We make hygiene equipment for hospitals, clinics and schools, and sell it through dealers. They are asking for a mobile robot that disinfects empty rooms with UV-C light, and we expect to build 200 a year.

1. It drives by itself to mapped points at 0.8 m/s or more, and lights its lamps only while it stands still.
2. It carries at least 150 W of UV-C lamps that shine all round, with direct light from 0.6 to 1.2 m above the floor.
3. It runs 2.7 hours on a charge with the lamps lit, and draws no more than 280 W.
4. It recharges within 5 hours on our present dock, which gives 29.2 V and 10 A for a 25.6 V pack. The dock has two sprung pins 40 mm apart, 140 mm above the floor, that reach 10 mm inside the robot's outline.
5. It turns on the spot and is at most 500 mm across and 1,700 mm high.
6. It weighs at most 55 kg, as two people lift it into a van.
7. It starts from rest over an 8 mm door strip on a dry floor, climbs and parks on 1:12 ramps, and stays upright on a 10 degree slope in any direction.
8. It stops within 0.5 m from full speed on a level floor, also when power fails, and does not drive down stairs.
9. A person who enters, or a 22 mm stop button to IEC 60947-5-1, puts the lamps out without help from software.
10. A standing person works it by touch screen. With a flat battery it can still be wheeled away.
11. It works indoors, to IP20. Staff change lamps without tools; dealers reach battery and fuses without taking down the lamps.
12. We have a general equipment shop with assembly and wiring benches, and the usual suppliers for castings, mouldings, printed parts, machining, sheet metal, profiles, welding, formed plastics, circuit boards and coatings.

## Design

**What the numbers ask for**

1. I work with 49 kg, or 481 N, and a centre of mass about 330 mm up. A 1:12 ramp pulls with 481 × 0.083 = 40 N. The energy needed is 280 W × 2.7 h = 756 Wh. A 25.6 V, 30 Ah pack holds 768 Wh and would end flat, so I take 40 Ah (1,024 Wh). At 9.5 kg it lies on the base plate, as low as it can.

**Light all round from bare tubes**

2. The lamps are six standard 30 W tubes, 180 W in all. UV-C LEDs lose: they turn far less of their power into UV-C, so 280 W would not give the same dose. Tubes on an open frame also lose, as much of their light falls on the frame and on each other.

3. The tubes stand on a 160 mm circle round one aluminium column, each in a reflecting channel. A tube sees about 65 degrees to either side before a rib hides it. Tubes stand every 60 degrees, so at least two light every direction. The ribs stand about 4.5 mm proud of the tubes and guard them. The tubes span 0.47 to 1.36 m above the floor.

4. The column is an extrusion: 200 × 0.926 m makes 185 m a year, and one section gives channels, cable core and screw ports. Folded sheet would need six channels joined by seams. The profile is clear anodised to keep its reflection.

**A tall mast on a small round base**

5. The base is 450 mm across, with two drive wheels on its centre line, so it turns on the spot. There are four casters. One at each end would leave sideways support to the wheel springs alone.

6. Six wheels on a stiff frame would let a drive wheel hang over a dip. So each drive wheel slides 12 mm up and down by itself on two 12 mm rods. Two springs of 3.05 N/mm, pressed in 15 mm, give 91 N; with some 32 N of wheel unit a tyre carries 123 N. It loses 6.1 N per mm of droop. Rated torque needs 43 / 0.6 = 72 N on a dry floor, which lasts to 8 mm of droop.

7. Stronger springs would hold the tyres better but unload the casters, which keep the mast upright. They carry 481 − 2 × 123 = 235 N.

**Drive and brakes**

8. Each wheel has a direct-drive hub motor of 3 N m rated and 4.7 N m peak. A geared motor inboard would have only 71 mm between tyre and battery. Three newton-metres is 13 kPa of shear in the 85 × 20 mm air gap. At the 140 mm tyres, rated torque gives 86 N for the pair against the ramp's 40 N, and peak torque 134 N.

9. At an 8 mm strip the front casters carry about 131 N and need 131 × tan 41.4° = 116 N of push. That leaves little margin.

10. Spring-applied brakes of 3 N m hold without power. They slow 49 kg at 86 / 49 = 1.75 m/s², so a stop from 1 m/s takes 0.39 m with 0.1 s of delay. A latching hand lever behind each tyre frees its wheel.

**Seeing the floor and people**

11. The lidar looks out through a slot 254 to 283 mm above the floor. In the head it would miss low obstacles. The front posts limit its clear view to about 218 degrees. A depth camera looks out above the skirt. Four sensors under the deck, two ahead and two behind, watch for drops; the front pair looks at the floor about 640 mm ahead of the casters, beyond the stopping distance.

12. Four presence radars in the head have their contacts in series with the stop button and the lamp contactor's coil. A person, a dead radar or a pulled plug opens the circuit. The button's other contact cuts the main contactor and the brakes' supply. The button stands upright on the crown, so a press hardly rocks the mast.

**Structure and covers**

13. A 6 mm steel base plate, four posts and a 5 mm aluminium deck form the frame. A welded pedestal of 76 × 3 mm tube carries the column. A 45 N push at 1.5 m puts 51 N m on its cable ports, about 7 MPa, so straightness matters more than strength. Both flanges are faced after welding: 0.2 mm of pull across the 132 mm foot would move the head 1.7 mm.

14. The covers are vacuum-formed ASA. At 200 a year one-sided tools suit better than injection moulds, and they ask for draft, generous radii and routed openings. The collar leaves the dome's screws in reach, so the dome can be freed and slid up the column.

**Making**

- Laser-cut, folded where needed: base plate, deck, brackets, shelf, service panel, battery cover, head floor and bridge, lamp plate, clamp ring, spring bridges. Pressed-in nuts serve where sheet is too thin to tap.
- Turned: posts, hubs, hub covers, contacts, shell bosses; axles also milled and ground at the bearing seats.
- Milled: wheel carriers, contact block.
- Formed: shells, hoods, dome, collar, cap, light ring; skirts and seam tabs bent hot from strip.
- Laser-cut plastic: window and slot liner.
- Bought: motor kits, brakes, bearings, rods, bushings, casters, battery, driver, inverter, ballasts, computer, screen, sensors, tubes, holders.
- Our own board switches coils, fan and light ring.

**Cables**

- Motor leads leave through the hollow axles and bow under the plate for the stroke.
- Leads cross the lidar slot in one 50 mm duct at the rear and rise inside pedestal and column.
- The 220 V side stays above the deck.

**Assembly and service**

1. Build the wheel units; fit them with rods, springs and bridges, then casters and posts.
2. Fit brackets, sensors, driver shelf, rear panel, battery, its cover and the slot liner.
3. Build deck and mast together; unequal dowel spacing lets the mast fit one way only. Bolt the deck to the posts.
4. Lower dome, clamp ring and collar; fit head floor, bridge and hoods.
5. Close the shells, then give each tube a quarter turn in its holders.

Fuses are reached through the rear opening. The pack comes out at the front once both shells and the sensor bracket are off and its plugs are pulled.

**Check against the brief**

1. Speed: met, 1 m/s by the driver's limit. Finding mapped points hangs on software not shown here; to be tested. The lamps burn only on the brakes.
2. Lamps: met, 180 W; direct light spans the heights asked.
3. Run time: met by calculation, with 26 % of the pack left at 280 W. The 280 W isn't shown: with the brakes on, the rails' 9 + 2.2 A make 287 W. The inverter must lose less or the light ring and screen be dimmed, and the draw be measured.
4. Dock contacts: met; they lie 6 mm inside the outline. Charging takes 40 Ah / 10 A = 4 hours plus the final taper, but 40 / 7.8 = 5.1 hours if the logic rail draws 2.2 A meanwhile. So the computer must sleep on the dock; to be tested.
5. Size: met as drawn, 450 mm, or 476 mm with the casters swung out, and 1,541 mm. The wider stance needed against tipping would exceed the 500 mm.
6. Mass: 49 kg estimated; to be weighed.
7. Ramp: met, 86 N to drive or hold against 40 N. Strip: 116 N against 134 N; to be tested. Slope: 128 mm of support behind the axle and 330 mm of height give 21 degrees if rigid, and an estimated 15 with the springs; to be tested.
8. Stop: 0.39 m, or 0.43 m on a mopped floor; to be tested. Drop detection: to be tested.
9. Lamp cut-off: met in wiring; radar coverage to be tested. The button's maker must still certify it to IEC 60947-5-1.
10. Screen: met, its middle 1.47 m up. The levers free both wheels, but 31 N at the head can tip it, so wheeling it away needs a low handhold that the model lacks.
11. Tool-free lamps and service access: met. IP20: to be tested; the deck's vents are 6 mm wide.

Weak spots, all still open:

- The far casters lift at 235 N × 82 mm = 19 N m, or 13 N at the head. The mast then leans up to 7 degrees on its springs, and tips at about 45 N; to the rear, with the casters turned inward, about 31 N is enough. Whoever leans on the screen or wheels it by the head can bring it down. Even at 55 kg and with feet at the very edge of 500 mm, 540 × 0.25 / 1.47 = 92 N at the screen would tip it. Before release it must stand wider than the brief allows, which is for the buyer to decide, and be shown by test to bear such a push.
- A full stop makes 86 N × 0.33 m = 28 N m, and in reverse an estimated 25 N m already lifts the front casters. So the driver holds it to 0.3 m/s in reverse: it then carries 49 × 0.3² / 2 = 2.2 J, while tipping over the rear casters takes 481 N × 24 mm = 11.5 J if rigid, and about half of that on its springs. Forward, the rear casters lift at 235 N × 0.14 m = 33 N m, so the maker must cap the brakes at 3.5 N m each, and the driver, whose peak is 4.7 N m, must be set to brake no harder.
- Downhill stops are longer, so ramps need a limit of 0.5 m/s. It isn't in the model yet, and the buyer must be asked about less than 0.8 m/s there.
- A wet door strip needs a run-up; the speed at which the mast stays up is to be found by test.
- The skirt is trim, not a contact switch, and has no room to give the 0.39 m that a stop from 1 m/s takes. Before release, safety-rated sensors must stop the wheels before the robot reaches a person, also when it backs onto the dock. The model has neither change yet: it still stands on the 450 mm base and lacks these sensors. To be worked out are the width, and where the sensors can see all round past the posts and the cable duct.

design.py (build123d, millimetres) builds the pieces and their assembly, and ends with product, the parts list, where each made piece names the folder of its shop programs. Its other words: bodies: what moves as one, the first standing still; joins: how the copies of a body hold; joints: a tree, each at 0 in the pose drawn; stops: copies that meet at the end of a range; rolls: how it runs on the floor; springs: their two ends; cables: drawn only; order: each copy with the way it comes from, and how far; show: about six seconds of the product at work; along: threaded on before the wire is fixed; yearly: how many are made in a year; spec: the ratings, loads, sizes and flows of such a product; drives: what moves each axis. Part 1 of 3:

FILE: design.py
"""Autonomous UV-C disinfection robot: a round differential-drive base, a six-lamp column and a head with a touch screen.

The front is -y. Bearings round the upright axis are in degrees from the front toward +x.
"""

import math
from functools import cache

from build123d import *


# ---------------------------------------------------------------- shop standards
sheet_t, bend_r = 2, 2
clear = {3: 3.4, 4: 4.5, 5: 5.5, 6: 6.6}  # clearance holes
pitch = {3: 0.5, 4: 0.7, 5: 0.8, 6: 1, 8: 1.25, 22: 1.5}
button_head = {3: (5.7, 1.65, 2), 4: (7.6, 2.2, 2.5), 5: (9.5, 2.75, 3)}  # ISO 7380: across, high, key
cap_head = {4: 7, 6: 10}  # ISO 4762: across
clinch = {3: (6.3, 1.5, 4.2), 4: (7.9, 2, 5.4), 5: (8.7, 2, 6.4)}  # self-clinching nuts: body across, high, hole
pad_d, pad_t = 12, 5  # rubber pads
lead_in = 0.5
rubber_t = 1  # washers between a screw and a formed wall
tag_t, tag_l, tag_w = 0.8, 15, 4  # ring terminals

# ---------------------------------------------------------------- frame
plate_r, plate_t, plate_z = 216, 6, 90
bay_z = plate_z + plate_t
deck_r, deck_t, deck_z = 214, 5, 286
deck_top = deck_z + deck_t
post_d, post_l, post_thread = 20, deck_z - bay_z, 17
post_spots = [(sx * 135, sy * 85) for sx in (-1, 1) for sy in (-1, 1)]
wheel_notches = ((154, 148), (139, 82), (111, 58))  # for tyre, brake and carrier: where each begins, and its width
grommet_spots, grommet_hole = [(-106, 84), (106, 84)], 25  # the motors' leads pass with their plugs on
duct_y, duct_d, duct_wall, duct_z, duct_l, duct_gap = 168, 50, 2, 249, 44, 0.15
vent_w, vent_pitch, vent_lengths = 6, 11, (32, 50, 55, 50, 32)

# ---------------------------------------------------------------- lower shell, skirt and lidar slot
shell_r, wall, shell_z, shell_top, seam_gap = 222.5, 3, 72, 254, 0.5
facet_z, facet_lean = 190, 9
window_top, window_apex, window_chin_r, window_corner_r, window_lap, pane_t, window_bevel = 242.5, 183, 36, 5, 3.5, 2, 1.5
hatch_w, hatch_h, hatch_z, hatch_r = 84, 120, 176, 8  # opening for the service panel
skirt_t, skirt_z, skirt_top, skirt_low, skirt_ramp = 2, 64, 105, 87, (67, 80)
glue_gap = 0.1
seam_tab_arc, seam_tab_h, seam_tab_heights = 7, 40, (74, 116)  # the front half's tabs, then the rear half's
liner_t, liner_z, liner_r, liner_screw_r = 3, 250, 219, 200
bracket_bearings = (-56, 56, -124, 124)
bracket_r, bracket_w, bracket_foot, bracket_lip = 212, 34, 40, 22
bracket_h, bracket_feet = liner_z - bay_z, [(-9, 31), (9, 31)]
plug_d, plug_t, plug_heights = 20, 1.2, (118, 211)
boss_d, boss_h, boss_spigot, boss_bore, boss_floor = 28, 7, 2.2, 15, 3

# ---------------------------------------------------------------- light ring, dome and collar
ring_r, ring_z, ring_corner, ring_draft = 225, deck_z - wall, 6, 3
ring_bore_r, ring_screw_r, ring_screw_bearings = 196, 205, range(30, 360, 60)
dome_z, seal_r, seal_t, seal_squeeze = 309, ring_r - 0.2, 3, 0.3
ring_top = dome_z - seal_t * (1 - seal_squeeze)
dome_arc = ((225, 0), (199.5, 68), (162, 120))  # radius and height over the rim
collar_arc, collar_t = (dome_arc[-1], (140, 135.5), (115, 146)), 2
collar_gap, collar_seam, ledge_r = 0.15, 1, 4  # a glue line, and the seam and edge that hot sheet needs
dome_crown, dome_flat_r, dome_bore_r, seat_h, seat_blend = 140, 120, 101.5, 11, 50  # the flat under the clamp ring and the collar's seat
clamp_ring_r, clamp_screw_r = 117, 109
strip_r, strip_w, strip_h = deck_r, 4, 10  # LED strip

# ---------------------------------------------------------------- pedestal, column and lamps
column_r, column_z, head_z = 100, 454, 1380
column_l = head_z - column_z
column_wall, rib_w, channel_floor_r, channel_floor_w = 2.2, 44, 62, 34
rib_bearings = [17 + 60 * k for k in range(6)]
lamp_bearings = [a - 30 for a in rib_bearings]
clamp_bearings = lamp_bearings[1::2]
port_r, port_d, port_slit, port_thread = 91, 11, 3.2, 20  # screw ports, open to the core
earth_r, earth_port_d, earth_slit, earth_thread, earth_reach, earth_slot_w = 55.5, 8, 2.2, 8, 10, 11  # the column's earth port
lamp_r, lamp_plate_t, lamp_lead_hole, lamp_grommet_hole, core_hole = 80, 8, 10, 14, 60
tube_d, tube_l, tube_cap_d, tube_cap_l, tube_play = 19, 894.6, 20, 12, 0.5
pin_d, pin_l, pin_span = 2.35, 7, 12.7  # G13 cap to IEC 60061
holder_d, holder_span, holder_foot = 24, 34, 3
holder_h = (column_l - tube_l) / 2 - tube_play
flange_r, foot_r, foot_screw_r, pedestal_d, pedestal_wall = 118, 66, 55, 76, 3
foot_t, flange_t, facing = 7, 5, 1  # both are faced after welding, which takes the weld's pull out of the mast
spigot_d, spigot_l, spigot_play, foot_tongue_w, flange_tongue_w, tongue_bearing = 73, 3, 0.2, 14, 10, lamp_bearings[1]
dowel_d, dowel_l, dowel_proud, dowel_hole, dowel_spots = 5, 10, 4, 5.3, [(0, -50), (0, 58)]  # unequal, so that the mast fits one way only
flange_z = column_z - lamp_plate_t - flange_t
pedestal_z = deck_top + foot_t
pedestal_l, pedestal_port_d, pedestal_port_z = flange_z - pedestal_z, 25, 68
foot_bearings, sleeve_t, sleeve_l = range(30, 360, 60), 1.5, 10

# ---------------------------------------------------------------- head
head_r, head_h, shoulder_z, shoulder_r, crown_r = 148, 136, 108, 14, 114
pod_draft, cap_draft, bezel_r = 3, 3, 8  # to leave the forming tools, and for hot sheet to lie round the bezel
screen_y, screen_z, screen_lean = -156, 85, 28
pod_w, pod_drop, pod_chin, pod_corner, pod_blend = 200, 62, 10, 14, 10
glass_w, glass_h, glass_t, glass_r, tape_t = 187, 104, 1.1, 7, 0.8
lit_w, lit_h, module_w, module_h, module_t = 154, 86, 165, 96, 7
slot_x, slot_y, slot_l, slot_w, pinhole_x, pinhole_d = 76.5, -168, 10, 5, 66.5, 3  # card slot and reset hole under the pod
front_screw_z, side_screw_z, side_screw_y = 12, 59, 8
floor_r, tab_w, tab_h, tab_r, tie_bar_w = 144, 20, 22, 144.6, 8
bridge_w, bridge_x, bridge_foot_x, bridge_stud_x, bridge_knee, bridge_top, socket_way = 32, 144, 112, 124, (102, 99), 127, 16
cap_d, cap_top, cap_t, cap_corner = 64, 161, 2.2, 5  # the wall is what forming leaves of 3 mm sheet
cap_flange_d, cap_screw_r, bridge_disc_d, bridge_hole_x = 92, 40, 96, 22
stop_y, stop_hole = 78, 22.3  # behind the cap and pressed downward; 22 mm control station hole to IEC 60947-5-1
antenna_spots = [(0, -19), (0, 19)]
radar_r, radar_bearings, radar_size, radar_dip = 128, (50, 130, -130, -50), (24, 14, 28), 20  # they look through the hoods and down past the floor's rim

# ---------------------------------------------------------------- drive wheels; z runs outward from the middle of the tyre
track, tyre_r, tyre_w, tyre_corner = 366, 70, 44, 13
hub_r, hub_lip_r, hub_lip_t, hub_face_r, hub_face_z = 56, 58.5, 1.5, 30, 28  # the face is coned to follow the shell, 5 away
hub_bore_r, hub_step_r, hub_step_z, hub_web_z, hub_floor_z = 48, 45, 10, 16, 18
bearing_bore, bearing_d, bearing_w, bearing_lip_d, end_play = 17, 30, 7, 24, 0.2  # 6903
bearing_seat_d, journal_d = bearing_d - 0.02, bearing_bore - 0.01  # N7 and g6: the outer rings turn under the load, the inner ones stand
cover_t, cover_spigot, cover_play, cover_boss_d, cover_screw_r, cover_thread = 4, 3, 0.1, 40, 52, 10
shoulder_in_z = -16
stator_r, stator_z, stator_l, coil_h, slot_count, pole_count = 42.5, -11, 20, 5, 18, 20
air_gap, magnet_t, stator_hub_z, stator_web_z, stator_top = 0.5, 2.5, -3, 0, stator_z + stator_l
stator_bore, seat_d, collar_d, collar_l, shank_d, axle_end_z, axle_tip_z = 21, 20.97, 23.96, 3, 16.95, -71, 25.5
axle_bore, axle_bore_z, axle_flats, exit_w, exit_l, exit_z, lining_t = 9, -6, 15, 8, 13, -8.5, 0.9
key_w, key_l, key_depth, key_z = 5, 12, 3, 2  # DIN 6885 A 5 x 5 x 12
encoder_bore, encoder_d, encoder_t, encoder_screws, encoder_way = 24, 50, 1.6, [(-18, 0), (18, 0)], (4, -21)  # centred on the axle's collar
pole_bore, pole_d, pole_t, read_gap = 34, 48, 2.4, 1  # the pole ring's recess is bored with the bearing seat
brake_d, brake_l, brake_bore, brake_screws, brake_thread = 76, 14, 38, [(-14, 30), (14, 30)], 8
disc_d, disc_z, disc_t, disc_play = 64, -31.5, 2.5, 0.1
square_w, square_d, square_z = 30, 36, -32.5  # the cover's square, which turns the brake's disc
lever_z, lever_t, lever_w, lever_l, lever_play, paddle_size = -39, 3, 14, 104, 0.1, (16, 3, 40)  # the brake's hand release ends behind the tyre, under the skirt's edge
lever_bore, lever_d, lever_tooth_r, lever_tooth_arc, lever_rest, lever_throw = 73, 79, 33, 10, 10, 12  # it rests so far below level, and is pressed down to free the wheel

# ---------------------------------------------------------------- suspension; heights are over the axle, but spring_z is over the floor
stroke, guide_x, guide_y, rod_d, rod_l = 12, 128, 52, 12, 140
rod_hole, rod_pilot_d, rod_pilot_l, rod_stud_l, rod_flats, rod_nut_h = 8, 7.9, 5, 17, 10, 6  # pilots and axle slot hold the wheel's toe to 0.25 degrees
bush_d, bush_l, bush_relief = 21, 57, 14  # LM12LUU
bush_seat_d = bush_d + 0.02  # H7: the bushing slides in, and the spring's seat shuts it in
carrier_t, neck_w, lug_w, arm_w, saddle_w, inner_r = 28, 44, 84, 136, 70, 5.5
axle_slot_w, axle_slot_r, keeper_nip, counterbore = 17, 4.25, 0.2, (8, 4.5)
brake_z = guide_x + carrier_t / 2 - track / 2
lug_top = plate_z - tyre_r - stroke - pad_t
arm_z = bay_z - tyre_r + stroke + pad_t
arm_top, saddle_z, pad_y = arm_z + 60, arm_z + 18, 35.5
keeper_w, keeper_l, keeper_h, keeper_screw_y = 25, 52, 20, 16  # both screws to 3.5 N m
keeper_z = -axle_flats / 2 - keeper_h
span_l, span_w = 128, 24
washer_t, spring_d, spring_wire, spring_coils, spring_free = 2.5, 17, 1.8, 10, 75.5  # 3 N/mm, 46 N as fitted: the tyres carry 250 N, half of the robot
spring_z = tyre_r + arm_top + washer_t
spring_l = bay_z + rod_l - spring_z

# ---------------------------------------------------------------- casters
caster_pairs = ((181, 24.5), (177, 150))  # radius and bearing
caster_r, caster_w, caster_trail, caster_swing, caster_bolt_l = 32, 32, 25, 18, 58
caster_grip, caster_nut_h = caster_w / 2 + 3.5, 6.5
caster_plate_w, caster_plate_t, caster_screws = 60, 2.5, 46

# ---------------------------------------------------------------- lower bay; heights are over the base plate
battery_size, battery_y, battery_recess = (180, 234, 140), 15, (100, 15, 16)
grip_size, grip_z = (100, 24, 26), 90  # the pack is drawn out at the front by this handle, once the sensor bracket is off
cover_w, cover_x, cover_foot_x = 96, 92, 111  # its felt pads only touch the pack
cover_feet = [(sx * 103.5, sy * 34) for sx in (-1, 1) for sy in (-1, 1)]
cover_pads, felt_d = [(sx * 60, sy * 30) for sx in (-1, 1) for sy in (-1, 1)], 20
riser_y = battery_y - battery_size[1] / 2 - pad_t - sheet_t / 2
sensor_w, sensor_foot_w, sensor_foot_y, sensor_z, sensor_lip_y, sensor_lip = 90, 130, -134, 116, -184, 30
sensor_feet, riser_pads = [(-55, -123), (55, -123)], [(-45, 16), (45, 16)]
lidar_y, lidar_base, lidar_head, lidar_screws = -143, (60, 60, 36), (54, 33), 44
camera_size, camera_screws, camera_rise = (90, 25, 25), 45, 16
shelf_y = battery_y + battery_size[1] / 2 + pad_t + sheet_t / 2
shelf_w, shelf_h, shelf_foot_y, shelf_feet, shelf_pads = 284, 118, 157, [(-130, 149), (0, 149), (130, 149)], [(-60, 16), (60, 16)]
panel_y, panel_w, panel_h, panel_foot_y, panel_feet = 208, 110, 142, 187, [(-45, 196), (45, 196)]
panel_lip_w, panel_lip_nuts = 76, [(-27, 197), (27, 197)]
block_size, block_z, block_screws, contact_spots = (76, 40, 6), 44, [(0, -12), (0, 12)], [(-20, 0), (20, 0)]
contact_d, contact_t, contact_stem, contact_thread, contact_window, contact_nut_h = 24, 4, 20, 16, 20, 5.2
plug_row_z = 121  # above the motor driver, where the plugs have room
switch_spot, socket_spot, receiver_spot = (-26, plug_row_z), (26, plug_row_z), (0, plug_row_z)
switch_hole, socket_hole, receiver_hole, panel_part_depth = (19.2, 12.9), (15, 17), (10, 10), 17
fuse_z, fuse_screws, fuse_window, fuse_pitch = 86, [(-32, 0), (32, 0)], (41, 35), 12

# ---------------------------------------------------------------- bought units on mounting ears
ear_l, ear_t, socket_h = 12, 3, 6
sensor_ears, sensor_ear_w = [(-18, 0), (18, 0)], 11  # radars and floor sensors
unit_sizes = {  # length, width, height, and the distance between the two holes of an ear
    "Inverter": (130, 88, 52, 60),
    "Computer": (120, 100, 42, 70),
    "Ballast": (130, 38, 28, 0),
    "Converter": (56, 44, 22, 0),
    "Speaker": (36, 36, 16, 0),
    "Motor driver": (126, 97, 31, 64),
    "Contactor": (32, 32, 36, 0),
    "Charge diode": (36, 24, 14, 0),
}
phase_x, encoder_x = 38, 54  # each motor's two sockets on the driver
driver_sockets = ((0, 17, 44, 16), *[(s * x, 17, along, 10) for s in (-1, 1) for x, along in ((phase_x, 14), (encoder_x, 12))])
fan_w, fan_h, fan_screws = 60, 15, 50
board_size, board_y, board_screws, spacer_h = (130, 70, 1.6), 104, (120, 60), 8
board_plugs = {  # the middle of each connector on the control board
    "supply": (-45, 27), "converter": (-28, 27), "bay bus": (-12, 27), "lamp coil": (3, 27), "main coil": (17, 27), "right brake": (31, 27), "left brake": (43, 27),
    "computer bus": (-45, -27), "stop button": (-29, -27), "radars": (-12, -27), "inverter": (3, -27), "speaker": (17, -27), "LED strip": (31, -27), "fan": (45, -27),
}
earth_spot = (88, -100)

# ---------------------------------------------------------------- floor sensors; they hang under the deck, over the lidar's plane, and look out through its slot
floor_sensor_x, floor_sensor_y, floor_sensor_toe, floor_sensor_dip = 64, 172, 12, 25  # the middle of each field meets the floor 640 ahead of the trailing casters
floor_sensor_w, floor_sensor_h, floor_sensor_foot, floor_sensor_nose = 24, 12.5, 3.5, 28  # the nose reaches out under the light ring's flange
floor_sensor_relief = 1  # the case stands on its ears, clear of the screw tips in the deck
bus_spot = (-45, 152)  # their lead rises through the deck here


# ================================================================ helpers
STAND = (Align.CENTER, Align.CENTER, Align.MIN)
HANG = (Align.CENTER, Align.CENTER, Align.MAX)


def tan(angle):
    return math.tan(math.radians(angle))


def around(r, bearing):
    return r * math.sin(math.radians(bearing)), -r * math.cos(math.radians(bearing))


def circle_of(r, bearings):
    return [around(r, a) for a in bearings]


def corners(length, width):
    return [(sx * length / 2, sy * width / 2) for sx in (-1, 1) for sy in (-1, 1)]


def radial(r, bearing, z):
    """A place whose z axis points away from the robot's axis, with its y axis up."""
    return Rot(0, 0, bearing) * Pos(0, -r, z) * Rot(90, 0, 0)


def folded(plane, *points):
    """The section of a folded sheet, through the corners of its middle line."""
    with BuildSketch(plane) as section:
        with BuildLine():
            FilletPolyline(*points, radius=bend_r + sheet_t / 2)
        trace(line_width=sheet_t)
    return section.sketch


def half_section(*points):
    """The outline of a round piece, as radius and height."""
    with BuildSketch(Plane.XZ) as section:
        Polygon(*points, align=None)
    return section.sketch


def sector(r, middle, arc):
    """A narrow wedge from the origin, about the direction middle."""
    with BuildSketch() as wedge:
        Polygon((0, 0), (r, -r * tan(arc / 2)), (r, r * tan(arc / 2)), align=None, rotation=middle)
    return wedge.sketch


def rims_at(piece, spots):
    """The round edges of a turned piece at these radii and heights."""
    return [e for e in piece.edges().filter_by(GeomType.CIRCLE) if any(math.dist((e.radius, e.center().Z), spot) < 0.01 for spot in spots)]


def unit_holes(name):
    length, _, _, span = unit_sizes[name]
    return sorted(set(corners(length + ear_l, span)))


def side_screws(x):
    """The hoods' screws on the head's flanks: the front hood's two, then the rear hood's."""
    return [Pos(0, s * side_screw_y) * radial(x, a, side_screw_z) for s in (-1, 1) for a in (-90, 90)]


def holder_holes():
    return [(Rot(0, 0, a) * Pos(s * holder_span / 2, -lamp_r)).position for a in lamp_bearings for s in (-1, 1)]


facet = Plane(Pos(0, -shell_r, facet_z - shell_z) * Rot(90 - facet_lean, 0, 0))
screen_face = Plane(Pos(0, screen_y, screen_z) * Rot(90 - screen_lean, 0, 0))
stop_face = Pos(0, -stop_y, head_h)
camera_seat = Pos(0, sensor_lip_y, sensor_z - sheet_t / 2) * Rot(90 - facet_lean, 0, 0) * Pos(0, camera_rise, sheet_t / 2)
shelf_face = radial(shelf_y + sheet_t / 2, 180, 0)
panel_face = radial(panel_y + sheet_t / 2, 180, 0)
shelf_units = {"Motor driver": [Pos(0, 57)], "Contactor": [Pos(x, 64) * Rot(0, 0, 90) for x in (-95, 95)], "Charge diode": [Pos(-128, 38) * Rot(0, 0, 90)]}
deck_units = {
    "Inverter": [Pos(122, 0) * Rot(0, 0, 90)],
    "Computer": [Pos(-126, 0) * Rot(0, 0, 90)],
    "Ballast": [Pos(0, y) for y in (-90, -130, -170)],
    "Converter": [Rot(0, 0, -140) * Pos(0, -175)],
    "Speaker": [Rot(0, 0, -40) * Pos(0, -178)],
}
fan_spot, inlet_spot = Rot(0, 0, 139) * Pos(0, -167), Rot(0, 0, 43) * Pos(0, -166)
shelf_holes = [at * Pos(p) for name, ats in shelf_units.items() for at in ats for p in unit_holes(name)]
deck_holes = [at * Pos(p) for name, ats in deck_units.items() for at in ats for p in unit_holes(name)]
fan_holes = [fan_spot * Pos(p) for p in corners(fan_screws, fan_screws)]
board_holes = [Pos(x, board_y + y) for x, y in corners(*board_screws)]
panel_nuts = [Pos(x, block_z + y) for x, y in block_screws] + [Pos(x, fuse_z + y) for x, y in fuse_screws]
bracket_spots = [Rot(0, 0, a) * Pos(0, -bracket_r) for a in bracket_bearings]
rod_spots = [(s * guide_x, s * y) for s in (-1, 1) for y in (-guide_y, guide_y)]
caster_spots = [Rot(0, 0, s * a) * Pos(0, -r) for r, a in caster_pairs for s in (-1, 1)]
caster_holes = [at * Pos(p) for at in caster_spots for p in corners(caster_screws, caster_screws)]
floor_sensor_spots = [Rot(0, 0, a) * Pos(s * floor_sensor_x, -floor_sensor_y) * Rot(0, 0, s * floor_sensor_toe) for a in (0, 180) for s in (-1, 1)]
floor_sensor_holes = [at * Pos(p) for at in floor_sensor_spots for p in sensor_ears]
radar_spots = [Rot(0, 0, a) * Pos(0, -radar_r) for a in radar_bearings]
radar_holes = [at * Pos(p) for at in radar_spots for p in sensor_ears]
liner_holes = circle_of(liner_screw_r, bracket_bearings) + panel_lip_nuts
column_earth = Rot(0, 0, lamp_bearings[1]) * Pos(0, -earth_r) * Rot(0, 0, 90)  # each earth tag's tongue points along x
plate_earth, floor_earth = [Rot(0, 0, a) * Pos(-earth_reach, earth_reach - earth_r) for a in lamp_bearings[1:3]]
foot_spots = [at * Pos(p) for at in bracket_spots for p in bracket_feet] + [Pos(p) for p in sensor_feet + shelf_feet + panel_feet + cover_feet]


# ================================================================ frame
@cache
def make_base_plate():
    with BuildPart() as plate:
        with BuildSketch() as outline:
            Circle(plate_r)
            for x, width in wheel_notches:
                with Locations((x + plate_r / 2, 0), (-x - plate_r / 2, 0)):
                    Rectangle(plate_r, width, mode=Mode.SUBTRACT)
            fillet([v for v in outline.vertices() if abs(v.Y) > 1], 3)
        extrude(amount=plate_t)
        for spots, d in ((post_spots, clear[6]), (rod_spots, rod_hole), (grommet_spots, grommet_hole), (foot_spots + caster_holes, 5)):
            with Locations(*spots):
                Hole(d / 2)
    return plate.part


@cache
def make_frame_post():
    with BuildPart() as post:
        Cylinder(post_d / 2, post_l, align=STAND)
        chamfer(post.edges().filter_by(GeomType.CIRCLE), lead_in)
        for end in (Pos(0, 0, post_l), Rot(180, 0, 0)):
            with Locations(end):
                Hole(3, post_thread)
                Hole(2.5, post_thread + 3)
    return post.part


@cache
def make_shell_bracket():
    mid = sheet_t / 2
    with BuildPart() as bracket:
        extrude(folded(Plane.YZ, (bracket_foot, mid), (mid, mid), (mid, bracket_h - mid), (bracket_lip, bracket_h - mid)), bracket_w / 2, both=True)
        with Locations(*bracket_feet):
            Hole(clear[5] / 2, sheet_t)
        with Locations((0, bracket_r - liner_screw_r, bracket_h), *[radial(0, 0, z - bay_z) for z in plug_heights]):
            Hole(clinch[4][2] / 2, sheet_t)
    return bracket.part


@cache
def make_battery_cover():
    mid = sheet_t / 2
    top = battery_size[2] + pad_t + mid
    with BuildPart() as cover:
        extrude(folded(Plane.XZ, (-cover_foot_x, mid), (-cover_x, mid), (-cover_x, top), (cover_x, top), (cover_x, mid), (cover_foot_x, mid)), cover_w / 2, both=True)
        with Locations(*cover_feet):
            Hole(clear[5] / 2, sheet_t)
        with BuildSketch(Plane.YZ):
            with Locations((0, top / 2)):
                RectangleRounded(cover_w - 44, top - 50, 10)
        extrude(amount=cover_foot_x, both=True, mode=Mode.SUBTRACT)
    return cover.part


@cache
def make_sensor_bracket():
    """A shelf for the lidar, with a lip that holds the depth camera square to its window."""
    mid, top = sheet_t / 2, sensor_z - sheet_t / 2
    lip_end = (sensor_lip_y + sensor_lip * tan(facet_lean), top + sensor_lip)
    with BuildPart() as bracket:
        extrude(folded(Plane.YZ, (sensor_foot_y, mid), (riser_y, mid), (riser_y, top), (sensor_lip_y, top), lip_end), sensor_foot_w / 2, both=True)
        with BuildSketch(Plane.XZ):
            for s in (-1, 1):
                Polygon((s * sensor_foot_w / 2, 20), (s * sensor_w / 2, top - 20), (s * sensor_w / 2, 2 * top), (s * sensor_foot_w, 2 * top), (s * sensor_foot_w, 20), align=None)
        extrude(amount=plate_r, both=True, mode=Mode.SUBTRACT)
        with Locations(*sensor_feet):
            Hole(clear[5] / 2, sheet_t)
        with Locations(*[(x, lidar_y + y, sensor_z) for x, y in corners(lidar_screws, lidar_screws)], *[camera_seat * Pos(s * camera_screws / 2, 0) for s in (-1, 1)]):
            Hole(clear[3] / 2, sheet_t + 1)
    return bracket.part


@cache
def make_driver_shelf():
    mid = sheet_t / 2
    with BuildPart() as shelf:
        extrude(folded(Plane.YZ, (shelf_foot_y, mid), (shelf_y, mid), (shelf_y, shelf_h)), shelf_w / 2, both=True)
        fillet(shelf.edges().filter_by(Axis.Y).group_by(Axis.Z)[-1], 6)
        with Locations(*shelf_feet):
            Hole(clear[5] / 2, sheet_t)
        with Locations(*[shelf_face * at for at in shelf_holes]):
            Hole(clinch[4][2] / 2, sheet_t)
    return shelf.part


@cache
def make_service_panel():
    """Screwed to the base plate by its foot and to the slot liner by its lip, which is narrower so that a driver passes to the foot."""
    mid = sheet_t / 2
    with BuildPart() as panel:
        extrude(folded(Plane.YZ, (panel_foot_y, mid), (panel_y, mid), (panel_y, bracket_h - mid), (panel_foot_y, bracket_h - mid)), panel_w / 2, both=True)
        with Locations((-panel_w / 2, panel_y, panel_h), (panel_w / 2, panel_y, panel_h)):
            Box(panel_w - panel_lip_w, panel_w, panel_h, align=STAND, mode=Mode.SUBTRACT)
        for spots, z, d in ((panel_feet, sheet_t, clear[5]), (panel_lip_nuts, bracket_h, clinch[4][2]), ([(0, duct_y)], bracket_h, duct_d + 4)):
            with Locations(*[(x, y, z) for x, y in spots]):
                Hole(d / 2, sheet_t)
        with BuildSketch(Plane(panel_face)):
            with Locations(*panel_nuts):
                Circle(clinch[4][2] / 2)
            with Locations(*[(x, block_z + y) for x, y in contact_spots]):
                Circle(contact_window / 2)
            for spot, size in ((switch_spot, switch_hole), (socket_spot, socket_hole), (receiver_spot, receiver_hole), ((0, fuse_z), fuse_window)):
                with Locations(spot):
                    Rectangle(*size)
        extrude(amount=-sheet_t, mode=Mode.SUBTRACT)
    return panel.part


@cache
def make_contact_block():
    with BuildPart() as block:
        with BuildSketch():
            RectangleRounded(*block_size[:2], 6)
        extrude(amount=block_size[2])
        for spots, d in ((block_screws, clear[4]), (contact_spots, clear[6])):
            with Locations(*spots):
                Hole(d / 2)
    return block.part


@cache
def make_charge_contact():
    with BuildPart() as contact:
        Cylinder(contact_d / 2, contact_t, align=STAND)
        Cylinder(3, contact_stem, align=HANG)
        chamfer(contact.edges().sort_by(Axis.Z)[-1], 1)
        chamfer(contact.edges().sort_by(Axis.Z)[0], 0.7)
    return contact.part


@cache
def make_deck():
    with BuildPart() as deck:
        with BuildSketch():
            Circle(deck_r)
            with Locations((0, duct_y)):
                Circle(duct_d / 2 + duct_gap, mode=Mode.SUBTRACT)
            for at, lengths in ((fan_spot, vent_lengths), (inlet_spot, vent_lengths), (deck_units["Speaker"][0], vent_lengths[:1] * 3)):
                for k, length in enumerate(lengths):
                    with Locations(at * Pos(0, (k - len(lengths) // 2) * vent_pitch)):
                        SlotOverall(length, vent_w, mode=Mode.SUBTRACT)
            with Locations(dowel_spots[1]):
                SlotCenterToCenter(2, dowel_hole, rotation=90, mode=Mode.SUBTRACT)
        extrude(amount=deck_t)
        through = post_spots + circle_of(foot_screw_r, foot_bearings)
        tapped = deck_holes + fan_holes + floor_sensor_holes + [earth_spot] + circle_of(ring_screw_r, ring_screw_bearings)
        for spots, d in ((through, clear[6]), (dowel_spots[:1], dowel_hole), ([bus_spot], lamp_grommet_hole), (tapped, 4), (board_holes, 3)):
            with Locations(*spots):
                Hole(d / 2)
    return deck.part


@cache
def make_cable_duct():
    with BuildPart() as duct:
        with BuildSketch():
            Circle(duct_d / 2)
            Circle(duct_d / 2 - duct_wall, mode=Mode.SUBTRACT)
        extrude(amount=duct_l)
    return duct.part


@cache
def make_control_board():
    with BuildPart() as board:
        with BuildSketch():
            RectangleRounded(*board_size[:2], 3)
        extrude(amount=board_size[2])
        with Locations(*corners(*board_screws)):
            Hole(1.6)
    return board.part


# ================================================================ hub motor
@cache
def make_wheel_axle():
    seat_in_z = shoulder_in_z - bearing_w
    steps = ((shank_d, axle_end_z, seat_in_z), (journal_d, seat_in_z, axle_tip_z), (seat_d, shoulder_in_z, hub_floor_z), (collar_d, stator_top, stator_top + collar_l))
    with BuildPart() as axle:
        for d, start, end in steps:
            with Locations((0, 0, start)):
                Cylinder(d / 2, end - start, align=STAND)
        rims = axle.edges().filter_by(GeomType.CIRCLE).sort_by(Axis.Z)
        chamfer([rims[0], rims[-1]], lead_in)
        with Locations((0, 0, axle_end_z)):
            Cylinder(axle_bore / 2, axle_bore_z - axle_end_z, align=STAND, mode=Mode.SUBTRACT)
        with Locations(*[(0, s * axle_flats, guide_x - track / 2) for s in (-1, 1)]):  # flats for the carrier's clamp
            Box(collar_d, axle_flats, carrier_t + 0.2, mode=Mode.SUBTRACT)
        with BuildSketch(Plane.XZ):  # the cables' way out to stator and encoder
            with Locations((0, exit_z)):
                SlotOverall(exit_l, exit_w, rotation=90)
        extrude(amount=seat_d, mode=Mode.SUBTRACT)
        with BuildSketch(Plane.XZ.offset(key_depth - seat_d / 2)):
            with Locations((0, key_z)):
                SlotOverall(key_l, key_w, rotation=90)
        extrude(amount=-key_w, mode=Mode.SUBTRACT)
    return axle.part


@cache
def make_wheel_hub():
    side, seat_z = tyre_w / 2, hub_floor_z + bearing_w + end_play
    with BuildPart() as hub:
        revolve(half_section(
            (0, hub_face_z), (hub_face_r, hub_face_z), (hub_lip_r, side + hub_lip_t), (hub_lip_r, side), (hub_r, side), (hub_r, -side),
            (hub_bore_r, -side), (hub_bore_r, hub_step_z), (hub_step_r, hub_step_z), (hub_step_r, hub_web_z), (pole_d / 2, hub_web_z), (pole_d / 2, hub_floor_z),
            (bearing_seat_d / 2, hub_floor_z), (bearing_seat_d / 2, seat_z), (bearing_lip_d / 2, seat_z), (bearing_lip_d / 2, seat_z + 1), (0, seat_z + 1)), Axis.Z)
        mouths = ((hub_r, -side), (hub_bore_r, -side), (pole_d / 2, hub_web_z), (bearing_seat_d / 2, hub_floor_z))
        chamfer(rims_at(hub, mouths), lead_in)
        with Locations(Pos(0, 0, -side) * Rot(180, 0, 0)):
            with PolarLocations(cover_screw_r, 6):
                Hole(2, cover_thread)
                Hole(1.65, cover_thread + 3)
    return hub.part


@cache
def make_hub_cover():
    side = -tyre_w / 2
    back, spigot_r, seat_z = side - cover_t, hub_bore_r - cover_play / 2, shoulder_in_z - bearing_w
    with BuildPart() as cover:
        revolve(half_section(
            (bearing_lip_d / 2, square_z), (square_d / 2, square_z), (square_d / 2, back), (hub_lip_r, back), (hub_lip_r, side), (spigot_r, side), (spigot_r, side + cover_spigot),
            (cover_boss_d / 2, side + cover_spigot), (cover_boss_d / 2, shoulder_in_z), (bearing_seat_d / 2, shoulder_in_z), (bearing_seat_d / 2, seat_z), (bearing_lip_d / 2, seat_z)), Axis.Z)
        mouths = ((bearing_seat_d / 2, shoulder_in_z), (cover_boss_d / 2, shoulder_in_z), (spigot_r, side + cover_spigot), (square_d / 2, square_z))
        chamfer(rims_at(cover, mouths), lead_in)
        with BuildSketch(Plane.XY.offset(back)):
            Circle(square_d)
            Rectangle(square_w, square_w, mode=Mode.SUBTRACT)
        extrude(amount=square_z - back, mode=Mode.SUBTRACT)
        with Locations(Pos(0, 0, back) * Rot(180, 0, 0)):
            with PolarLocations(cover_screw_r, 6):
                CounterSinkHole(clear[4] / 2, 4.5, counter_sink_angle=90)
    return cover.part


@cache
def make_motor_stator():
    bore_r, coil_r, coil_l = stator_bore / 2, stator_r - 9, 13
    with BuildPart() as stator:
        revolve(half_section((bore_r, stator_hub_z), (bore_r + 5, stator_hub_z), (bore_r + 5, stator_web_z), (24, stator_web_z), (24, stator_z), (stator_r, stator_z),
                             (stator_r, stator_top), (bore_r, stator_top)), Axis.Z)
        with BuildSketch(Plane.XY.offset(stator_z - coil_h)):
            with PolarLocations(coil_r, slot_count):
                RectangleRounded(coil_l, 8.5, 2.5)
        extrude(amount=stator_l + 2 * coil_h)
        with PolarLocations(stator_r, slot_count, start_angle=180 / slot_count):
            Box(4, 2, 2 * stator_l + coil_h, mode=Mode.SUBTRACT)
        with Locations((0, bore_r)):  # keyway
            Box(key_w, 2 * (key_w - key_depth + 0.3), 2 * stator_l, mode=Mode.SUBTRACT)
        with Locations(*[(x, y, stator_top) for x, y in encoder_screws]):
            Hole(1.5, 6)
        with Locations(encoder_way):
            Hole(2.5)
    return stator.part


@cache
def make_encoder_head():
    with BuildPart() as reader:
        add(make_ring(encoder_bore, encoder_d, encoder_t))
        with Locations((0, (pole_bore + pole_d) / 4)):
            Box(10, (pole_d - pole_bore) / 2, hub_floor_z - pole_t - read_gap - stator_top, align=STAND)
        with Locations(*encoder_screws):
            Hole(clear[3] / 2)
    return reader.part


@cache
def make_brake_body():
    """The magnet with its springs and armature, centred on the axle, and the end plate on three spacers. The release lever turns in its groove, to either side."""
    back, bore_r, armature_z, end_z = brake_z + 5, brake_bore / 2, disc_z - disc_play, disc_z + disc_t + disc_play
    with BuildPart() as brake:
        revolve(half_section((bearing_bore / 2, brake_z), (brake_d / 2, brake_z), (brake_d / 2, armature_z), (bore_r, armature_z), (bore_r, back), (bearing_bore / 2, back)), Axis.Z)
        with Locations((0, 0, armature_z)):
            with PolarLocations((brake_d + disc_d) / 4, 3, start_angle=90):
                Cylinder(2.5, end_z - armature_z, align=STAND)
        with Locations((0, 0, end_z)):
            add(make_ring(brake_bore, brake_d, brake_z + brake_l - end_z))
        with Locations(*[Pos(x, y, brake_z) * Rot(180, 0, 0) for x, y in brake_screws]):
            Hole(2, brake_thread)
        with BuildSketch(Plane.XY.offset(lever_z - lever_play)):
            Circle(lever_d / 2)
            Circle(lever_bore / 2 - lever_play, mode=Mode.SUBTRACT)
            for middle in (-lever_rest - lever_throw / 2, 180 + lever_rest + lever_throw / 2):
                add(sector(brake_d / 2, middle, lever_throw + lever_tooth_arc))
            Circle(lever_tooth_r - lever_play, mode=Mode.SUBTRACT)
        extrude(amount=lever_t + 2 * lever_play, mode=Mode.SUBTRACT)
    return brake.part


@cache
def make_brake_lever():
    """A cam ring that draws the armature off the disc and latches there; its tooth ends the throw."""
    with BuildPart() as lever:
        with BuildSketch():
            Circle(lever_d / 2)
            Rectangle(lever_l, lever_w, align=(Align.MIN, Align.CENTER))
            Circle(lever_bore / 2, mode=Mode.SUBTRACT)
            add(sector(lever_d / 2, 0, lever_tooth_arc))
            Circle(lever_tooth_r, mode=Mode.SUBTRACT)
        extrude(amount=lever_t)
        with BuildSketch(Plane.XZ):
            with Locations((lever_l, 0)):
                RectangleRounded(paddle_size[0], paddle_size[2], 2, align=(Align.MAX, Align.MIN))
        extrude(amount=paddle_size[1] / 2, both=True)
    return lever.part


@cache
def make_brake_disc():
    with BuildPart() as disc:
        with BuildSketch(Plane.XY.offset(disc_z)):
            Circle(disc_d / 2)
            RectangleRounded(square_w + 2 * disc_play, square_w + 2 * disc_play, 5, mode=Mode.SUBTRACT)
        extrude(amount=disc_t)
    return disc.part


@cache
def make_motor_rotor():
    inside, length = stator_r + air_gap, stator_l + 2
    with BuildPart() as rotor:
        with BuildSketch(Plane.XY.offset(hub_step_z)):
            Circle(hub_bore_r - 0.03)
            Circle(inside, mode=Mode.SUBTRACT)
            with PolarLocations(inside, pole_count):  # gaps between the magnets
                Rectangle(2 * magnet_t, 1.5, mode=Mode.SUBTRACT)
        extrude(amount=-length)
    return rotor.part


@cache
def make_tyre():
    with BuildPart() as tyre:
        Cylinder(tyre_r, tyre_w)
        fillet(tyre.edges().filter_by(GeomType.CIRCLE), tyre_corner)
        Hole(hub_r + 0.03)
    return tyre.part


@cache
def make_ring(bore, outside, height):
    """Washers, sleeves, bearing rings, encoder parts, strips and springs."""
    with BuildPart() as ring:
        with BuildSketch():
            Circle(outside / 2)
            Circle(bore / 2, mode=Mode.SUBTRACT)
        extrude(amount=height)
    return ring.part


@cache
def make_slot_lining():
    with BuildPart() as lining:
        with BuildSketch():
            SlotOverall(exit_l - 0.1, exit_w - 0.1, rotation=90)
            offset(amount=-lining_t, mode=Mode.SUBTRACT)
        extrude(amount=4)
    return lining.part


@cache
def make_key():
    with BuildPart() as key:
        with BuildSketch(Plane.XZ):
            SlotOverall(key_l, key_w, rotation=90)
        extrude(amount=-key_w)
    return key.part


# ================================================================ suspension; x runs outward, the axle lies at the origin
def carrier_outline():
    """A slot for the axle, two lugs for the upper stop, a neck through the base plate, and two arms for the bushings."""
    seat, bottom = axle_flats / 2, keeper_nip - axle_flats / 2
    half = [(axle_slot_w / 2, seat), (axle_slot_w / 2, bottom), (lug_w / 2, bottom), (lug_w / 2, lug_top), (neck_w / 2, lug_top), (neck_w / 2, arm_z),
            (arm_w / 2, arm_z), (arm_w / 2, arm_top), (saddle_w / 2, arm_top), (saddle_w / 2, saddle_z)]
    with BuildSketch(Plane.YZ) as outline:
        Polygon(*half, *[(-y, z) for y, z in reversed(half)], align=None)
        fillet([v for v in outline.vertices() if math.isclose(v.Y, seat)], axle_slot_r)
        fillet([v for v in outline.vertices() if math.isclose(abs(v.X), neck_w / 2) or math.isclose(v.Y, saddle_z)], inner_r)
        chamfer([v for v in outline.vertices() if v.Y < bottom + 0.1 or abs(v.X) > lug_w / 2 - 0.1 or v.Y > arm_top - 0.1], lead_in)
    return outline.sketch


@cache
def make_wheel_carrier():
    with BuildPart() as carrier:
        extrude(carrier_outline(), carrier_t / 2, both=True)
        with Locations((0, -guide_y, arm_top), (0, guide_y, arm_top)):
            CounterSinkHole(bush_seat_d / 2, bush_seat_d / 2 + lead_in, bush_l, 90)
            Hole(bush_relief / 2)
        with Locations(*[Pos(0, s * keeper_screw_y, keeper_nip - axle_flats / 2) * Rot(180, 0, 0) for s in (-1, 1)]):
            Hole(3, post_thread)
            Hole(2.5, post_thread + 3)
        with Locations(*[Pos(-carrier_t / 2, y, z) * Rot(0, -90, 0) for y, z in brake_screws]):
            CounterBoreHole(clear[4] / 2, counterbore[0] / 2, counterbore[1])
    return carrier.part


@cache
def make_axle_keeper():
    with BuildPart() as keeper:
        Box(keeper_w, keeper_l, keeper_h, align=STAND)
        with Locations((0, -keeper_screw_y), (0, keeper_screw_y)):
            Hole(clear[6] / 2)
    return keeper.part


@cache
def make_spring_bridge():
    with BuildPart() as bridge:
        with BuildSketch():
            RectangleRounded(span_w, span_l, 4)
        extrude(amount=plate_t)
        with Locations((0, -guide_y), (0, guide_y)):
            Hole(clear[6] / 2)
    return bridge.part


@cache
def make_suspension_spring():
    return make_ring(spring_d - 2 * spring_wire, spring_d, spring_l)


@cache
def make_guide_rod():
    with BuildPart() as rod:
        Cylinder(rod_d / 2, rod_l, align=STAND)
        Cylinder(rod_pilot_d / 2, rod_pilot_l, align=HANG)
        Cylinder(3, rod_stud_l, align=HANG)
        chamfer([e for e in rod.edges().filter_by(GeomType.CIRCLE) if e.radius > rod_pilot_d / 2 + 0.1 or e.center().Z < -rod_pilot_l - 0.1], lead_in)
        with Locations(*[(s * rod_flats, 0, rod_l - post_thread - 10) for s in (-1, 1)]):  # for a spanner, above the bushing's travel
            Box(rod_flats, rod_d, 10, mode=Mode.SUBTRACT)
        with Locations((0, 0, rod_l)):
            Hole(3, post_thread)
    return rod.part


@cache
def make_flange_nut():
    with BuildPart() as nut:
        add(make_nut(6, 10, rod_nut_h, 2))
        add(make_ring(6, 14, 1.2))
    return nut.part


# ================================================================ casters; the swivel's origin is the face that bears on the base plate
@cache
def make_caster_plate():
    with BuildPart() as plate:
        with BuildSketch():
            RectangleRounded(caster_plate_w, caster_plate_w, 6)
            with Locations(*corners(caster_screws, caster_screws)):
                Circle(3, mode=Mode.SUBTRACT)
        extrude(amount=-caster_plate_t)
        revolve(half_section((0, 0), (25, 0), (25, -6), (8, -6), (8, -12), (17, -12), (17, -15), (0, -15)), Axis.Z)
    return plate.part


@cache
def make_caster_fork():
    axle, leg = (-caster_trail, caster_r - plate_z), caster_w / 2 + 1
    with BuildPart() as fork:
        with BuildSketch(Plane.YZ):
            with Locations(axle):
                Circle(8)
            with Locations((0, -14)):
                Rectangle(38, 6)
            make_hull()
        extrude(amount=caster_grip, both=True)
        with Locations((0, 0, -6)):
            Cylinder(27, 11, align=HANG)
        with Locations((0, 0, -17)):
            Box(2 * leg, plate_z, plate_z, align=HANG, mode=Mode.SUBTRACT)
        revolve(half_section((0, 0), (8.1, 0), (8.1, -11.9), (18, -11.9), (18, -18), (0, -18)), Axis.Z, mode=Mode.SUBTRACT)
        with Locations(Pos(0, *axle) * Rot(0, 90, 0)):  # the bush that the bolt is tightened against
            Cylinder(6, 2 * leg)
            Hole(4)
    return fork.part


@cache
def make_caster_bolt():
    with BuildPart() as bolt:
        Cylinder(4, caster_bolt_l)
        with BuildSketch(Plane.XY.offset(-caster_grip)):
            RegularPolygon(6.5, 6, major_radius=False)
        extrude(amount=-caster_nut_h)
    return bolt.part


@cache
def make_caster_wheel():
    with BuildPart() as wheel:
        Cylinder(caster_r, caster_w)
        fillet(wheel.edges().filter_by(GeomType.CIRCLE), 11)
        with BuildSketch(Plane.XY.offset(-caster_w / 2), Plane.XY.offset(caster_w / 2 - 3)):
            Circle(19)
            Circle(9, mode=Mode.SUBTRACT)
        extrude(amount=3, mode=Mode.SUBTRACT)
        Hole(6.05)
    return wheel.part


# ================================================================ lower shell; z = 0 is its lower edge
def shell_body(inset, low=0, high=shell_top - shell_z, front=True):
    """The whole drum, with the camera's facet or without it, so far inside its skin."""
    with BuildPart() as body:
        with Locations((0, 0, low)):
            Cylinder(shell_r - inset, high - low, align=STAND)
        if front:
            with Locations(facet.offset(-inset).location):
                Box(shell_r, 2 * shell_r, shell_r, align=STAND, mode=Mode.SUBTRACT)
    return body.part


def window_outline(grow=0):
    slant = math.cos(math.radians(facet_lean))
    top, apex = (window_top - facet_z) / slant, (window_apex - facet_z) / slant
    with BuildSketch(facet) as outline:
        Polygon((0, apex), (top - apex, top), (apex - top, top), align=None)
        fillet(outline.vertices().group_by(Axis.Y)[-1], window_corner_r)
        fillet(outline.vertices().sort_by(Axis.Y)[0], window_chin_r)
        if grow:
            offset(amount=grow)
    return outline.sketch


def half_shell(front):
    with BuildPart() as shell:
        add(shell_body(0, front=front))
        add(shell_body(wall, front=front), mode=Mode.SUBTRACT)
        split(bisect_by=Plane.XZ.offset(seam_gap / 2), keep=Keep.TOP)
        with Locations(*[radial(shell_r, a, z - shell_z) for a in bracket_bearings[:2] for z in plug_heights]):
            Hole(plug_d / 2, 2 * wall)
    return shell.part


@cache
def make_front_shell():
    with BuildPart() as shell:
        add(half_shell(True))
        extrude(window_outline(), 2 * wall, both=True, mode=Mode.SUBTRACT)
        chamfer(shell.faces().filter_by(facet).sort_by(Axis.Y)[0].inner_wires()[0].edges(), window_bevel)
    return shell.part


@cache
def make_rear_shell():
    with BuildPart() as shell:
        add(half_shell(False))
        with BuildSketch(Plane.XZ):
            with Locations((0, hatch_z - shell_z)):
                RectangleRounded(hatch_w, hatch_h, hatch_r)
        extrude(amount=shell_r, mode=Mode.SUBTRACT)
    return shell.part


@cache
def make_window():
    with BuildPart() as pane:
        extrude(facet.to_local_coords(window_outline(window_lap)), pane_t, dir=(0, 0, 1))
    return pane.part


@cache
def make_skirt():
    inside, high, low = shell_r + glue_gap, skirt_top - skirt_z, skirt_low - skirt_z
    middle, run = sum(skirt_ramp) / 2, inside * tan((skirt_ramp[1] - skirt_ramp[0]) / 2)
    with BuildPart() as skirt:
        add(make_ring(2 * inside, 2 * (inside + skirt_t), high))
        split(bisect_by=Plane.XZ.offset(seam_gap / 2), keep=Keep.TOP)
        for s in (-1, 1):  # the trim falls away at each flank
            with BuildSketch(Plane(radial(inside / 2, s * middle, 0))):
                Polygon((-s * run, high), (s * run, low), (s * inside, low), (s * inside, high), align=None)
            extrude(amount=inside, mode=Mode.SUBTRACT)
    return skirt.part


@cache
def make_seam_tab():
    """Bonded inside one half of the shell and lapped behind the other, so that neither end can be pushed in alone."""
    with BuildPart() as tab:
        with BuildSketch(Plane.XZ):
            with Locations((shell_r - wall - glue_gap, 0)):
                Rectangle(skirt_t, seam_tab_h, align=(Align.MAX, Align.MIN))
        revolve(axis=Axis.Z, revolution_arc=seam_tab_arc)
    return tab.part


@cache
def make_shell_boss():
    top, spigot_r = boss_h + boss_spigot, plug_d / 2 - glue_gap
    with BuildPart() as boss:
        revolve(half_section(
            (2.5, 0), (boss_d / 2, 0), (boss_d / 2, boss_h), (spigot_r, boss_h), (spigot_r, top - lead_in), (spigot_r - lead_in, top),
            (boss_bore / 2, top), (boss_bore / 2, boss_floor), (2.5, boss_floor)), Axis.Z)
    return boss.part


@cache
def make_screw_plug():
    r = boss_bore / 2
    with BuildPart() as plug:
        Cylinder(plug_d / 2 - 0.3, plug_t, align=STAND)
        revolve(half_section((0, 0), (r - 0.3, 0), (r - 0.3, -1.5), (r + 0.3, -1.5), (r + 0.3, -2.5), (r - 0.5, -3.5), (0, -3.5)), Axis.Z)
    return plug.part


@cache
def make_slot_liner():
    chord = shell_r - (liner_z + liner_t - facet_z) * tan(facet_lean) - wall - 0.5
    with BuildPart() as liner:
        Cylinder(liner_r, liner_t, align=STAND)
        split(bisect_by=Plane.XZ.offset(chord), keep=Keep.BOTTOM)
        with BuildSketch():  # the lidar leaves to the front, with its bracket
            SlotCenterPoint((0, -liner_r), (0, lidar_y), lidar_head[0] + 3)
        extrude(amount=liner_t, mode=Mode.SUBTRACT)
        for spots, d in ((post_spots, post_d + 2), ([(0, duct_y)], duct_d + 2), (liner_holes, 5.5)):
            with Locations(*spots):
                Hole(d / 2)
    return liner.part


# ================================================================ light ring, dome and collar
def ring_body(inset, high=ring_top - ring_z):
    radius = lambda z: ring_r - inset + (z - ring_top + ring_z) * tan(ring_draft)
    with BuildPart() as body:
        with BuildSketch(Plane.XZ) as section:
            Polygon((0, inset), (radius(inset), inset), (radius(high), high), (0, high), align=None)
            fillet(section.vertices().group_by(Axis.Y)[0].sort_by(Axis.X)[-1], ring_corner - inset)
        revolve(axis=Axis.Z)
    return body.part


@cache
def make_light_ring():
    with BuildPart() as ring:
        add(ring_body(0))
        add(ring_body(wall), mode=Mode.SUBTRACT)
        Hole(ring_bore_r)
        with Locations(*circle_of(ring_screw_r, ring_screw_bearings)):
            Hole(2.75)
    return ring.part

def arc_of(points, inset):
    """The radius at each height of the arc that lies so far inside the one through three points."""
    arc = Edge.make_three_point_arc(*points)
    centre, r = arc.arc_center, arc.radius - inset
    return lambda z: (centre.X + math.sqrt(r * r - (z - centre.Y) ** 2), z)


def dome_body(inset, low=0):
    """The dome's bowl, then a ledge and a seat for the collar, then the flat crown."""
    bowl, seat = arc_of(dome_arc, inset), arc_of(collar_arc, collar_t + collar_gap + inset)
    ledge, crown = dome_arc[-1][1] - collar_seam - inset, dome_crown - inset
    with BuildPart() as body:
        with BuildSketch(Plane.XZ) as section:
            with BuildLine():
                ThreePointArc(bowl(low), bowl(ledge / 2), bowl(ledge))
                Line(bowl(ledge), seat(ledge))
                ThreePointArc(seat(ledge), seat(ledge + seat_h / 2), seat(ledge + seat_h))
                Polyline(seat(ledge + seat_h), (dome_flat_r - inset / 5, crown), (0, crown), (0, low), bowl(low))
            make_face()
            fillet(section.vertices().sort_by_distance((bowl(ledge)[0], ledge))[0], ledge_r - inset)
            fillet(section.vertices().sort_by_distance((seat(ledge + seat_h)[0], ledge + seat_h))[0], seat_blend - inset)
        revolve(axis=Axis.Z)
    return body.part


@cache
def make_dome():
    with BuildPart() as dome:
        add(dome_body(0))
        add(dome_body(wall), mode=Mode.SUBTRACT)
        Hole(dome_bore_r)
        with Locations(*circle_of(clamp_screw_r, clamp_bearings)):
            Hole(2.75)
    return dome.part


def collar_body(inset, low=0):
    base = collar_arc[0][1]
    skin, top = arc_of([(r, z - base) for r, z in collar_arc], inset), collar_arc[-1][1] - base - inset
    with BuildPart() as body:
        with BuildSketch(Plane.XZ):
            with BuildLine():
                ThreePointArc(skin(low), skin(top / 2), skin(top))
                Polyline(skin(top), (0, top), (0, low), skin(low))
            make_face()
        revolve(axis=Axis.Z)
    return body.part


@cache
def make_collar():
    with BuildPart() as collar:
        add(collar_body(0))
        add(collar_body(collar_t), mode=Mode.SUBTRACT)
        Hole(collar_arc[-1][0])
    return collar.part


@cache
def make_clamp_ring():
    with BuildPart() as ring:
        add(make_ring(2 * column_r + 2, 2 * clamp_ring_r, sheet_t))
        with Locations(*circle_of(clamp_screw_r, clamp_bearings)):
            Hole(clear[4] / 2)
    return ring.part


# ================================================================ pedestal, column and lamps
def pedestal_ring(r, tongue_w):
    """Its bore takes the tube's spigot."""
    with BuildSketch() as ring:
        Circle(r)
        Circle((spigot_d + spigot_play) / 2, mode=Mode.SUBTRACT)
        with Locations(Rot(0, 0, tongue_bearing) * Pos(0, -spigot_d / 2)):
            Rectangle(tongue_w - spigot_play, 2 * pedestal_wall)
    return ring.sketch


@cache
def make_pedestal_foot():
    with BuildPart() as foot:
        extrude(pedestal_ring(foot_r, foot_tongue_w), foot_t)
        for spots, d in ((circle_of(foot_screw_r, foot_bearings), 6), (dowel_spots, dowel_d)):
            with Locations(*spots):
                Hole(d / 2)
    return foot.part


@cache
def make_pedestal_tube():
    with BuildPart() as tube:
        with Locations((0, 0, -spigot_l)):
            add(make_ring(pedestal_d - 2 * pedestal_wall, pedestal_d, pedestal_l + 2 * spigot_l))
        for z, notch_w in ((-spigot_l, foot_tongue_w), (pedestal_l, flange_tongue_w)):
            with BuildSketch(Plane.XY.offset(z)):
                Circle(pedestal_d)
                Circle(spigot_d / 2, mode=Mode.SUBTRACT)
                with Locations(Rot(0, 0, tongue_bearing) * Pos(0, -spigot_d / 2)):
                    Rectangle(notch_w, notch_w)
            extrude(amount=spigot_l, mode=Mode.SUBTRACT)
        with Locations(radial(0, 0, pedestal_port_z)):
            Hole(pedestal_port_d / 2)
    return tube.part


@cache
def make_pedestal_flange():
    with BuildPart() as flange:
        extrude(pedestal_ring(flange_r, flange_tongue_w), flange_t)
        for spots, d in ((circle_of(port_r, rib_bearings), clear[6]), (circle_of(lamp_r, lamp_bearings), lamp_grommet_hole), (circle_of(clamp_screw_r, clamp_bearings), 4)):
            with Locations(*spots):
                Hole(d / 2)
    return flange.part


@cache
def make_lamp_plate():
    with BuildPart() as plate:
        add(make_ring(core_hole, 2 * column_r, lamp_plate_t))
        for spots, d in ((circle_of(port_r, rib_bearings), clear[6]), (circle_of(lamp_r, lamp_bearings), lamp_grommet_hole + 2), (holder_holes(), 3), ([plate_earth], 4)):
            with Locations(*spots):
                Hole(d / 2)
    return plate.part


def column_section():
    """Six flat ribs with a reflecting channel between each two; an open screw port runs behind each rib, and the earth port behind one channel."""
    face_r = math.sqrt(column_r**2 - rib_w**2 / 4)
    points = [(Rot(0, 0, a) * Pos(s * w / 2, -r)).position for lamp, rib in zip(lamp_bearings, rib_bearings)
              for a, r, w in ((lamp, channel_floor_r, channel_floor_w), (rib, face_r, rib_w)) for s in (-1, 1)]
    with BuildSketch() as section:
        Polygon(*points, align=None)
        fillet(section.vertices(), 3)
        offset(amount=-column_wall, mode=Mode.SUBTRACT)
        with Locations(*[Rot(0, 0, a) * Pos(0, -port_r) for a in rib_bearings]):
            Circle(port_d / 2)
            Rectangle(port_d, face_r - port_r - 1, align=(Align.CENTER, Align.MAX))
            Circle(2.5, mode=Mode.SUBTRACT)
            Rectangle(port_slit, port_d, align=(Align.CENTER, Align.MIN), mode=Mode.SUBTRACT)
        with Locations(column_earth):
            Circle(earth_port_d / 2)
            Rectangle(channel_floor_r - earth_r - 1, earth_port_d, align=(Align.MAX, Align.CENTER))
            Circle(1.65, mode=Mode.SUBTRACT)
            Rectangle(earth_port_d, earth_slit, align=(Align.MIN, Align.CENTER), mode=Mode.SUBTRACT)
    return section.sketch


@cache
def make_column():
    with BuildPart() as column:
        extrude(column_section(), column_l)
        with Locations(*[(x, y, z) for x, y in circle_of(port_r, rib_bearings) for z in (0, column_l)]):
            Hole(3, port_thread)
        with Locations(column_earth * Pos(0, 0, column_l)):
            Hole(2, earth_thread)
    return column.part


@cache
def make_lamp_holder():
    """G13: the pins enter by the slot, and a quarter turn locks them in the groove between the contacts."""
    with BuildPart() as holder:
        with BuildSketch():
            SlotCenterToCenter(holder_span, 9)
        extrude(amount=holder_foot)
        Cylinder(holder_d / 2, holder_h, align=STAND)
        with Locations((-holder_span / 2, 0), (holder_span / 2, 0)):
            Hole(clear[3] / 2)
        with BuildSketch(Plane.XY.offset(holder_h)):
            Circle((pin_span + pin_d) / 2 + 0.02)
            Circle((pin_span - pin_d) / 2 - 0.02, mode=Mode.SUBTRACT)
            with Locations((0, pin_span / 2)):
                Rectangle(pin_d + 0.5, holder_d, align=(Align.CENTER, Align.MAX))
        extrude(amount=-pin_l - 0.5, mode=Mode.SUBTRACT)
    return holder.part


@cache
def make_uv_tube():
    with BuildPart() as tube:
        with Locations((0, 0, tube_cap_l)):
            add(make_ring(tube_d - 2.4, tube_d, tube_l - 2 * tube_cap_l))
    return tube.part


@cache
def make_tube_cap():
    """The G13 cap with its pins, and the stem and filament inside the quartz."""
    with BuildPart() as cap:
        Cylinder(tube_cap_d / 2, tube_cap_l, align=STAND)
        with Locations((-pin_span / 2, 0), (pin_span / 2, 0)):
            Cylinder(pin_d / 2, pin_l, align=HANG)
        with Locations((0, 0, tube_cap_l)):
            Cone(5, 2.5, 14, align=STAND)
        with Locations((-3, 0, tube_cap_l), (3, 0, tube_cap_l)):
            Cylinder(0.6, 26, align=STAND)
        with Locations((0, 0, tube_cap_l + 26)):
            Cylinder(2, 12, rotation=(0, 90, 0))
    return cap.part


# ================================================================ head; z = 0 is its lower edge
@cache
def hood_body(inset, low=0, pod=True):
    """The front half of the head, with the screen's pod or without it, so far inside its skin."""
    slope = (head_h - shoulder_z) / (head_r - crown_r)
    r, knee = head_r - inset, shoulder_z - inset * math.tan(math.atan(1 / slope) / 2)
    run, over = head_r - crown_r + 6, head_h + 30
    crown = Plane.XY.offset(head_h - inset)
    with BuildPart() as body:
        with BuildSketch(Plane.XZ) as section:
            Polygon((0, low), (r, low), (r, knee), (r - run, knee + run * slope), (r - run, over), (0, over), align=None)
            fillet([v for v in section.vertices() if math.isclose(v.Y, knee)], shoulder_r - inset)
        revolve(axis=Axis.Z, revolution_arc=-180)
        if pod:
            chin = screen_face.from_local_coords((0, -pod_drop))
            for y in (chin.Y - 20, -10):
                under = chin.Z - (y - chin.Y) * tan(pod_chin) + inset / math.cos(math.radians(pod_chin))
                with BuildSketch(Plane.XZ.offset(-y)) as across:
                    with Locations((0, under)):
                        Rectangle(pod_w + 2 * ((y - chin.Y) * tan(pod_draft) - inset), over - 10 - under, align=(Align.CENTER, Align.MIN))
                    fillet(across.vertices().group_by(Axis.Y)[0], pod_corner - inset)
            loft(ruled=True)
        split(bisect_by=crown, keep=Keep.BOTTOM)
        if pod:
            on_drum = [e for e in body.edges() if all(math.hypot(v.X, v.Y) < r + 0.1 for v in e.vertices())]
            fillet([e for e in on_drum if e.center().Y < -15 and e.center().Z > 1 and crown.to_local_coords(e.center()).Z < -0.1 and abs(e.center().X) < pod_w / 2 + 10], pod_blend + inset)
        fillet([e for e in body.faces().filter_by(crown).sort_by(Axis.Z)[-1].edges() if -head_r - 45 < e.center().Y < -1], pod_corner - inset)
        if pod:
            split(bisect_by=screen_face.offset(-inset), keep=Keep.BOTTOM)
            fillet(body.faces().filter_by(screen_face)[0].edges(), bezel_r - inset)
    return body.part


def half_hood(pod):
    with BuildPart() as hood:
        add(hood_body(0, 0, pod))
        add(hood_body(wall, -20, pod), mode=Mode.SUBTRACT)
        split(bisect_by=Plane.XZ.offset(seam_gap / 2), keep=Keep.TOP)
        with Locations((0, 0, head_h)):
            Hole(cap_d / 2 + 0.5, 2 * wall)
        with Locations(radial(head_r, 0, front_screw_z), *side_screws(head_r)[:2]):
            Hole(3, 2 * wall)
    return hood.part


@cache
def make_front_hood():
    with BuildPart() as hood:
        add(half_hood(True))
        with BuildSketch(screen_face):
            RectangleRounded(module_w + 2, module_h + 2, 3)
        extrude(amount=-wall, mode=Mode.SUBTRACT)
        with BuildSketch():
            with Locations((slot_x, slot_y)):
                SlotOverall(slot_l, slot_w)
            with Locations((pinhole_x, slot_y)):
                Circle(pinhole_d / 2)
        extrude(amount=screen_z / 2, mode=Mode.SUBTRACT)
    return hood.part


@cache
def make_rear_hood():
    with BuildPart() as hood:
        add(half_hood(False))
        with Locations(stop_face):
            Hole(stop_hole / 2, 2 * wall)
    return hood.part
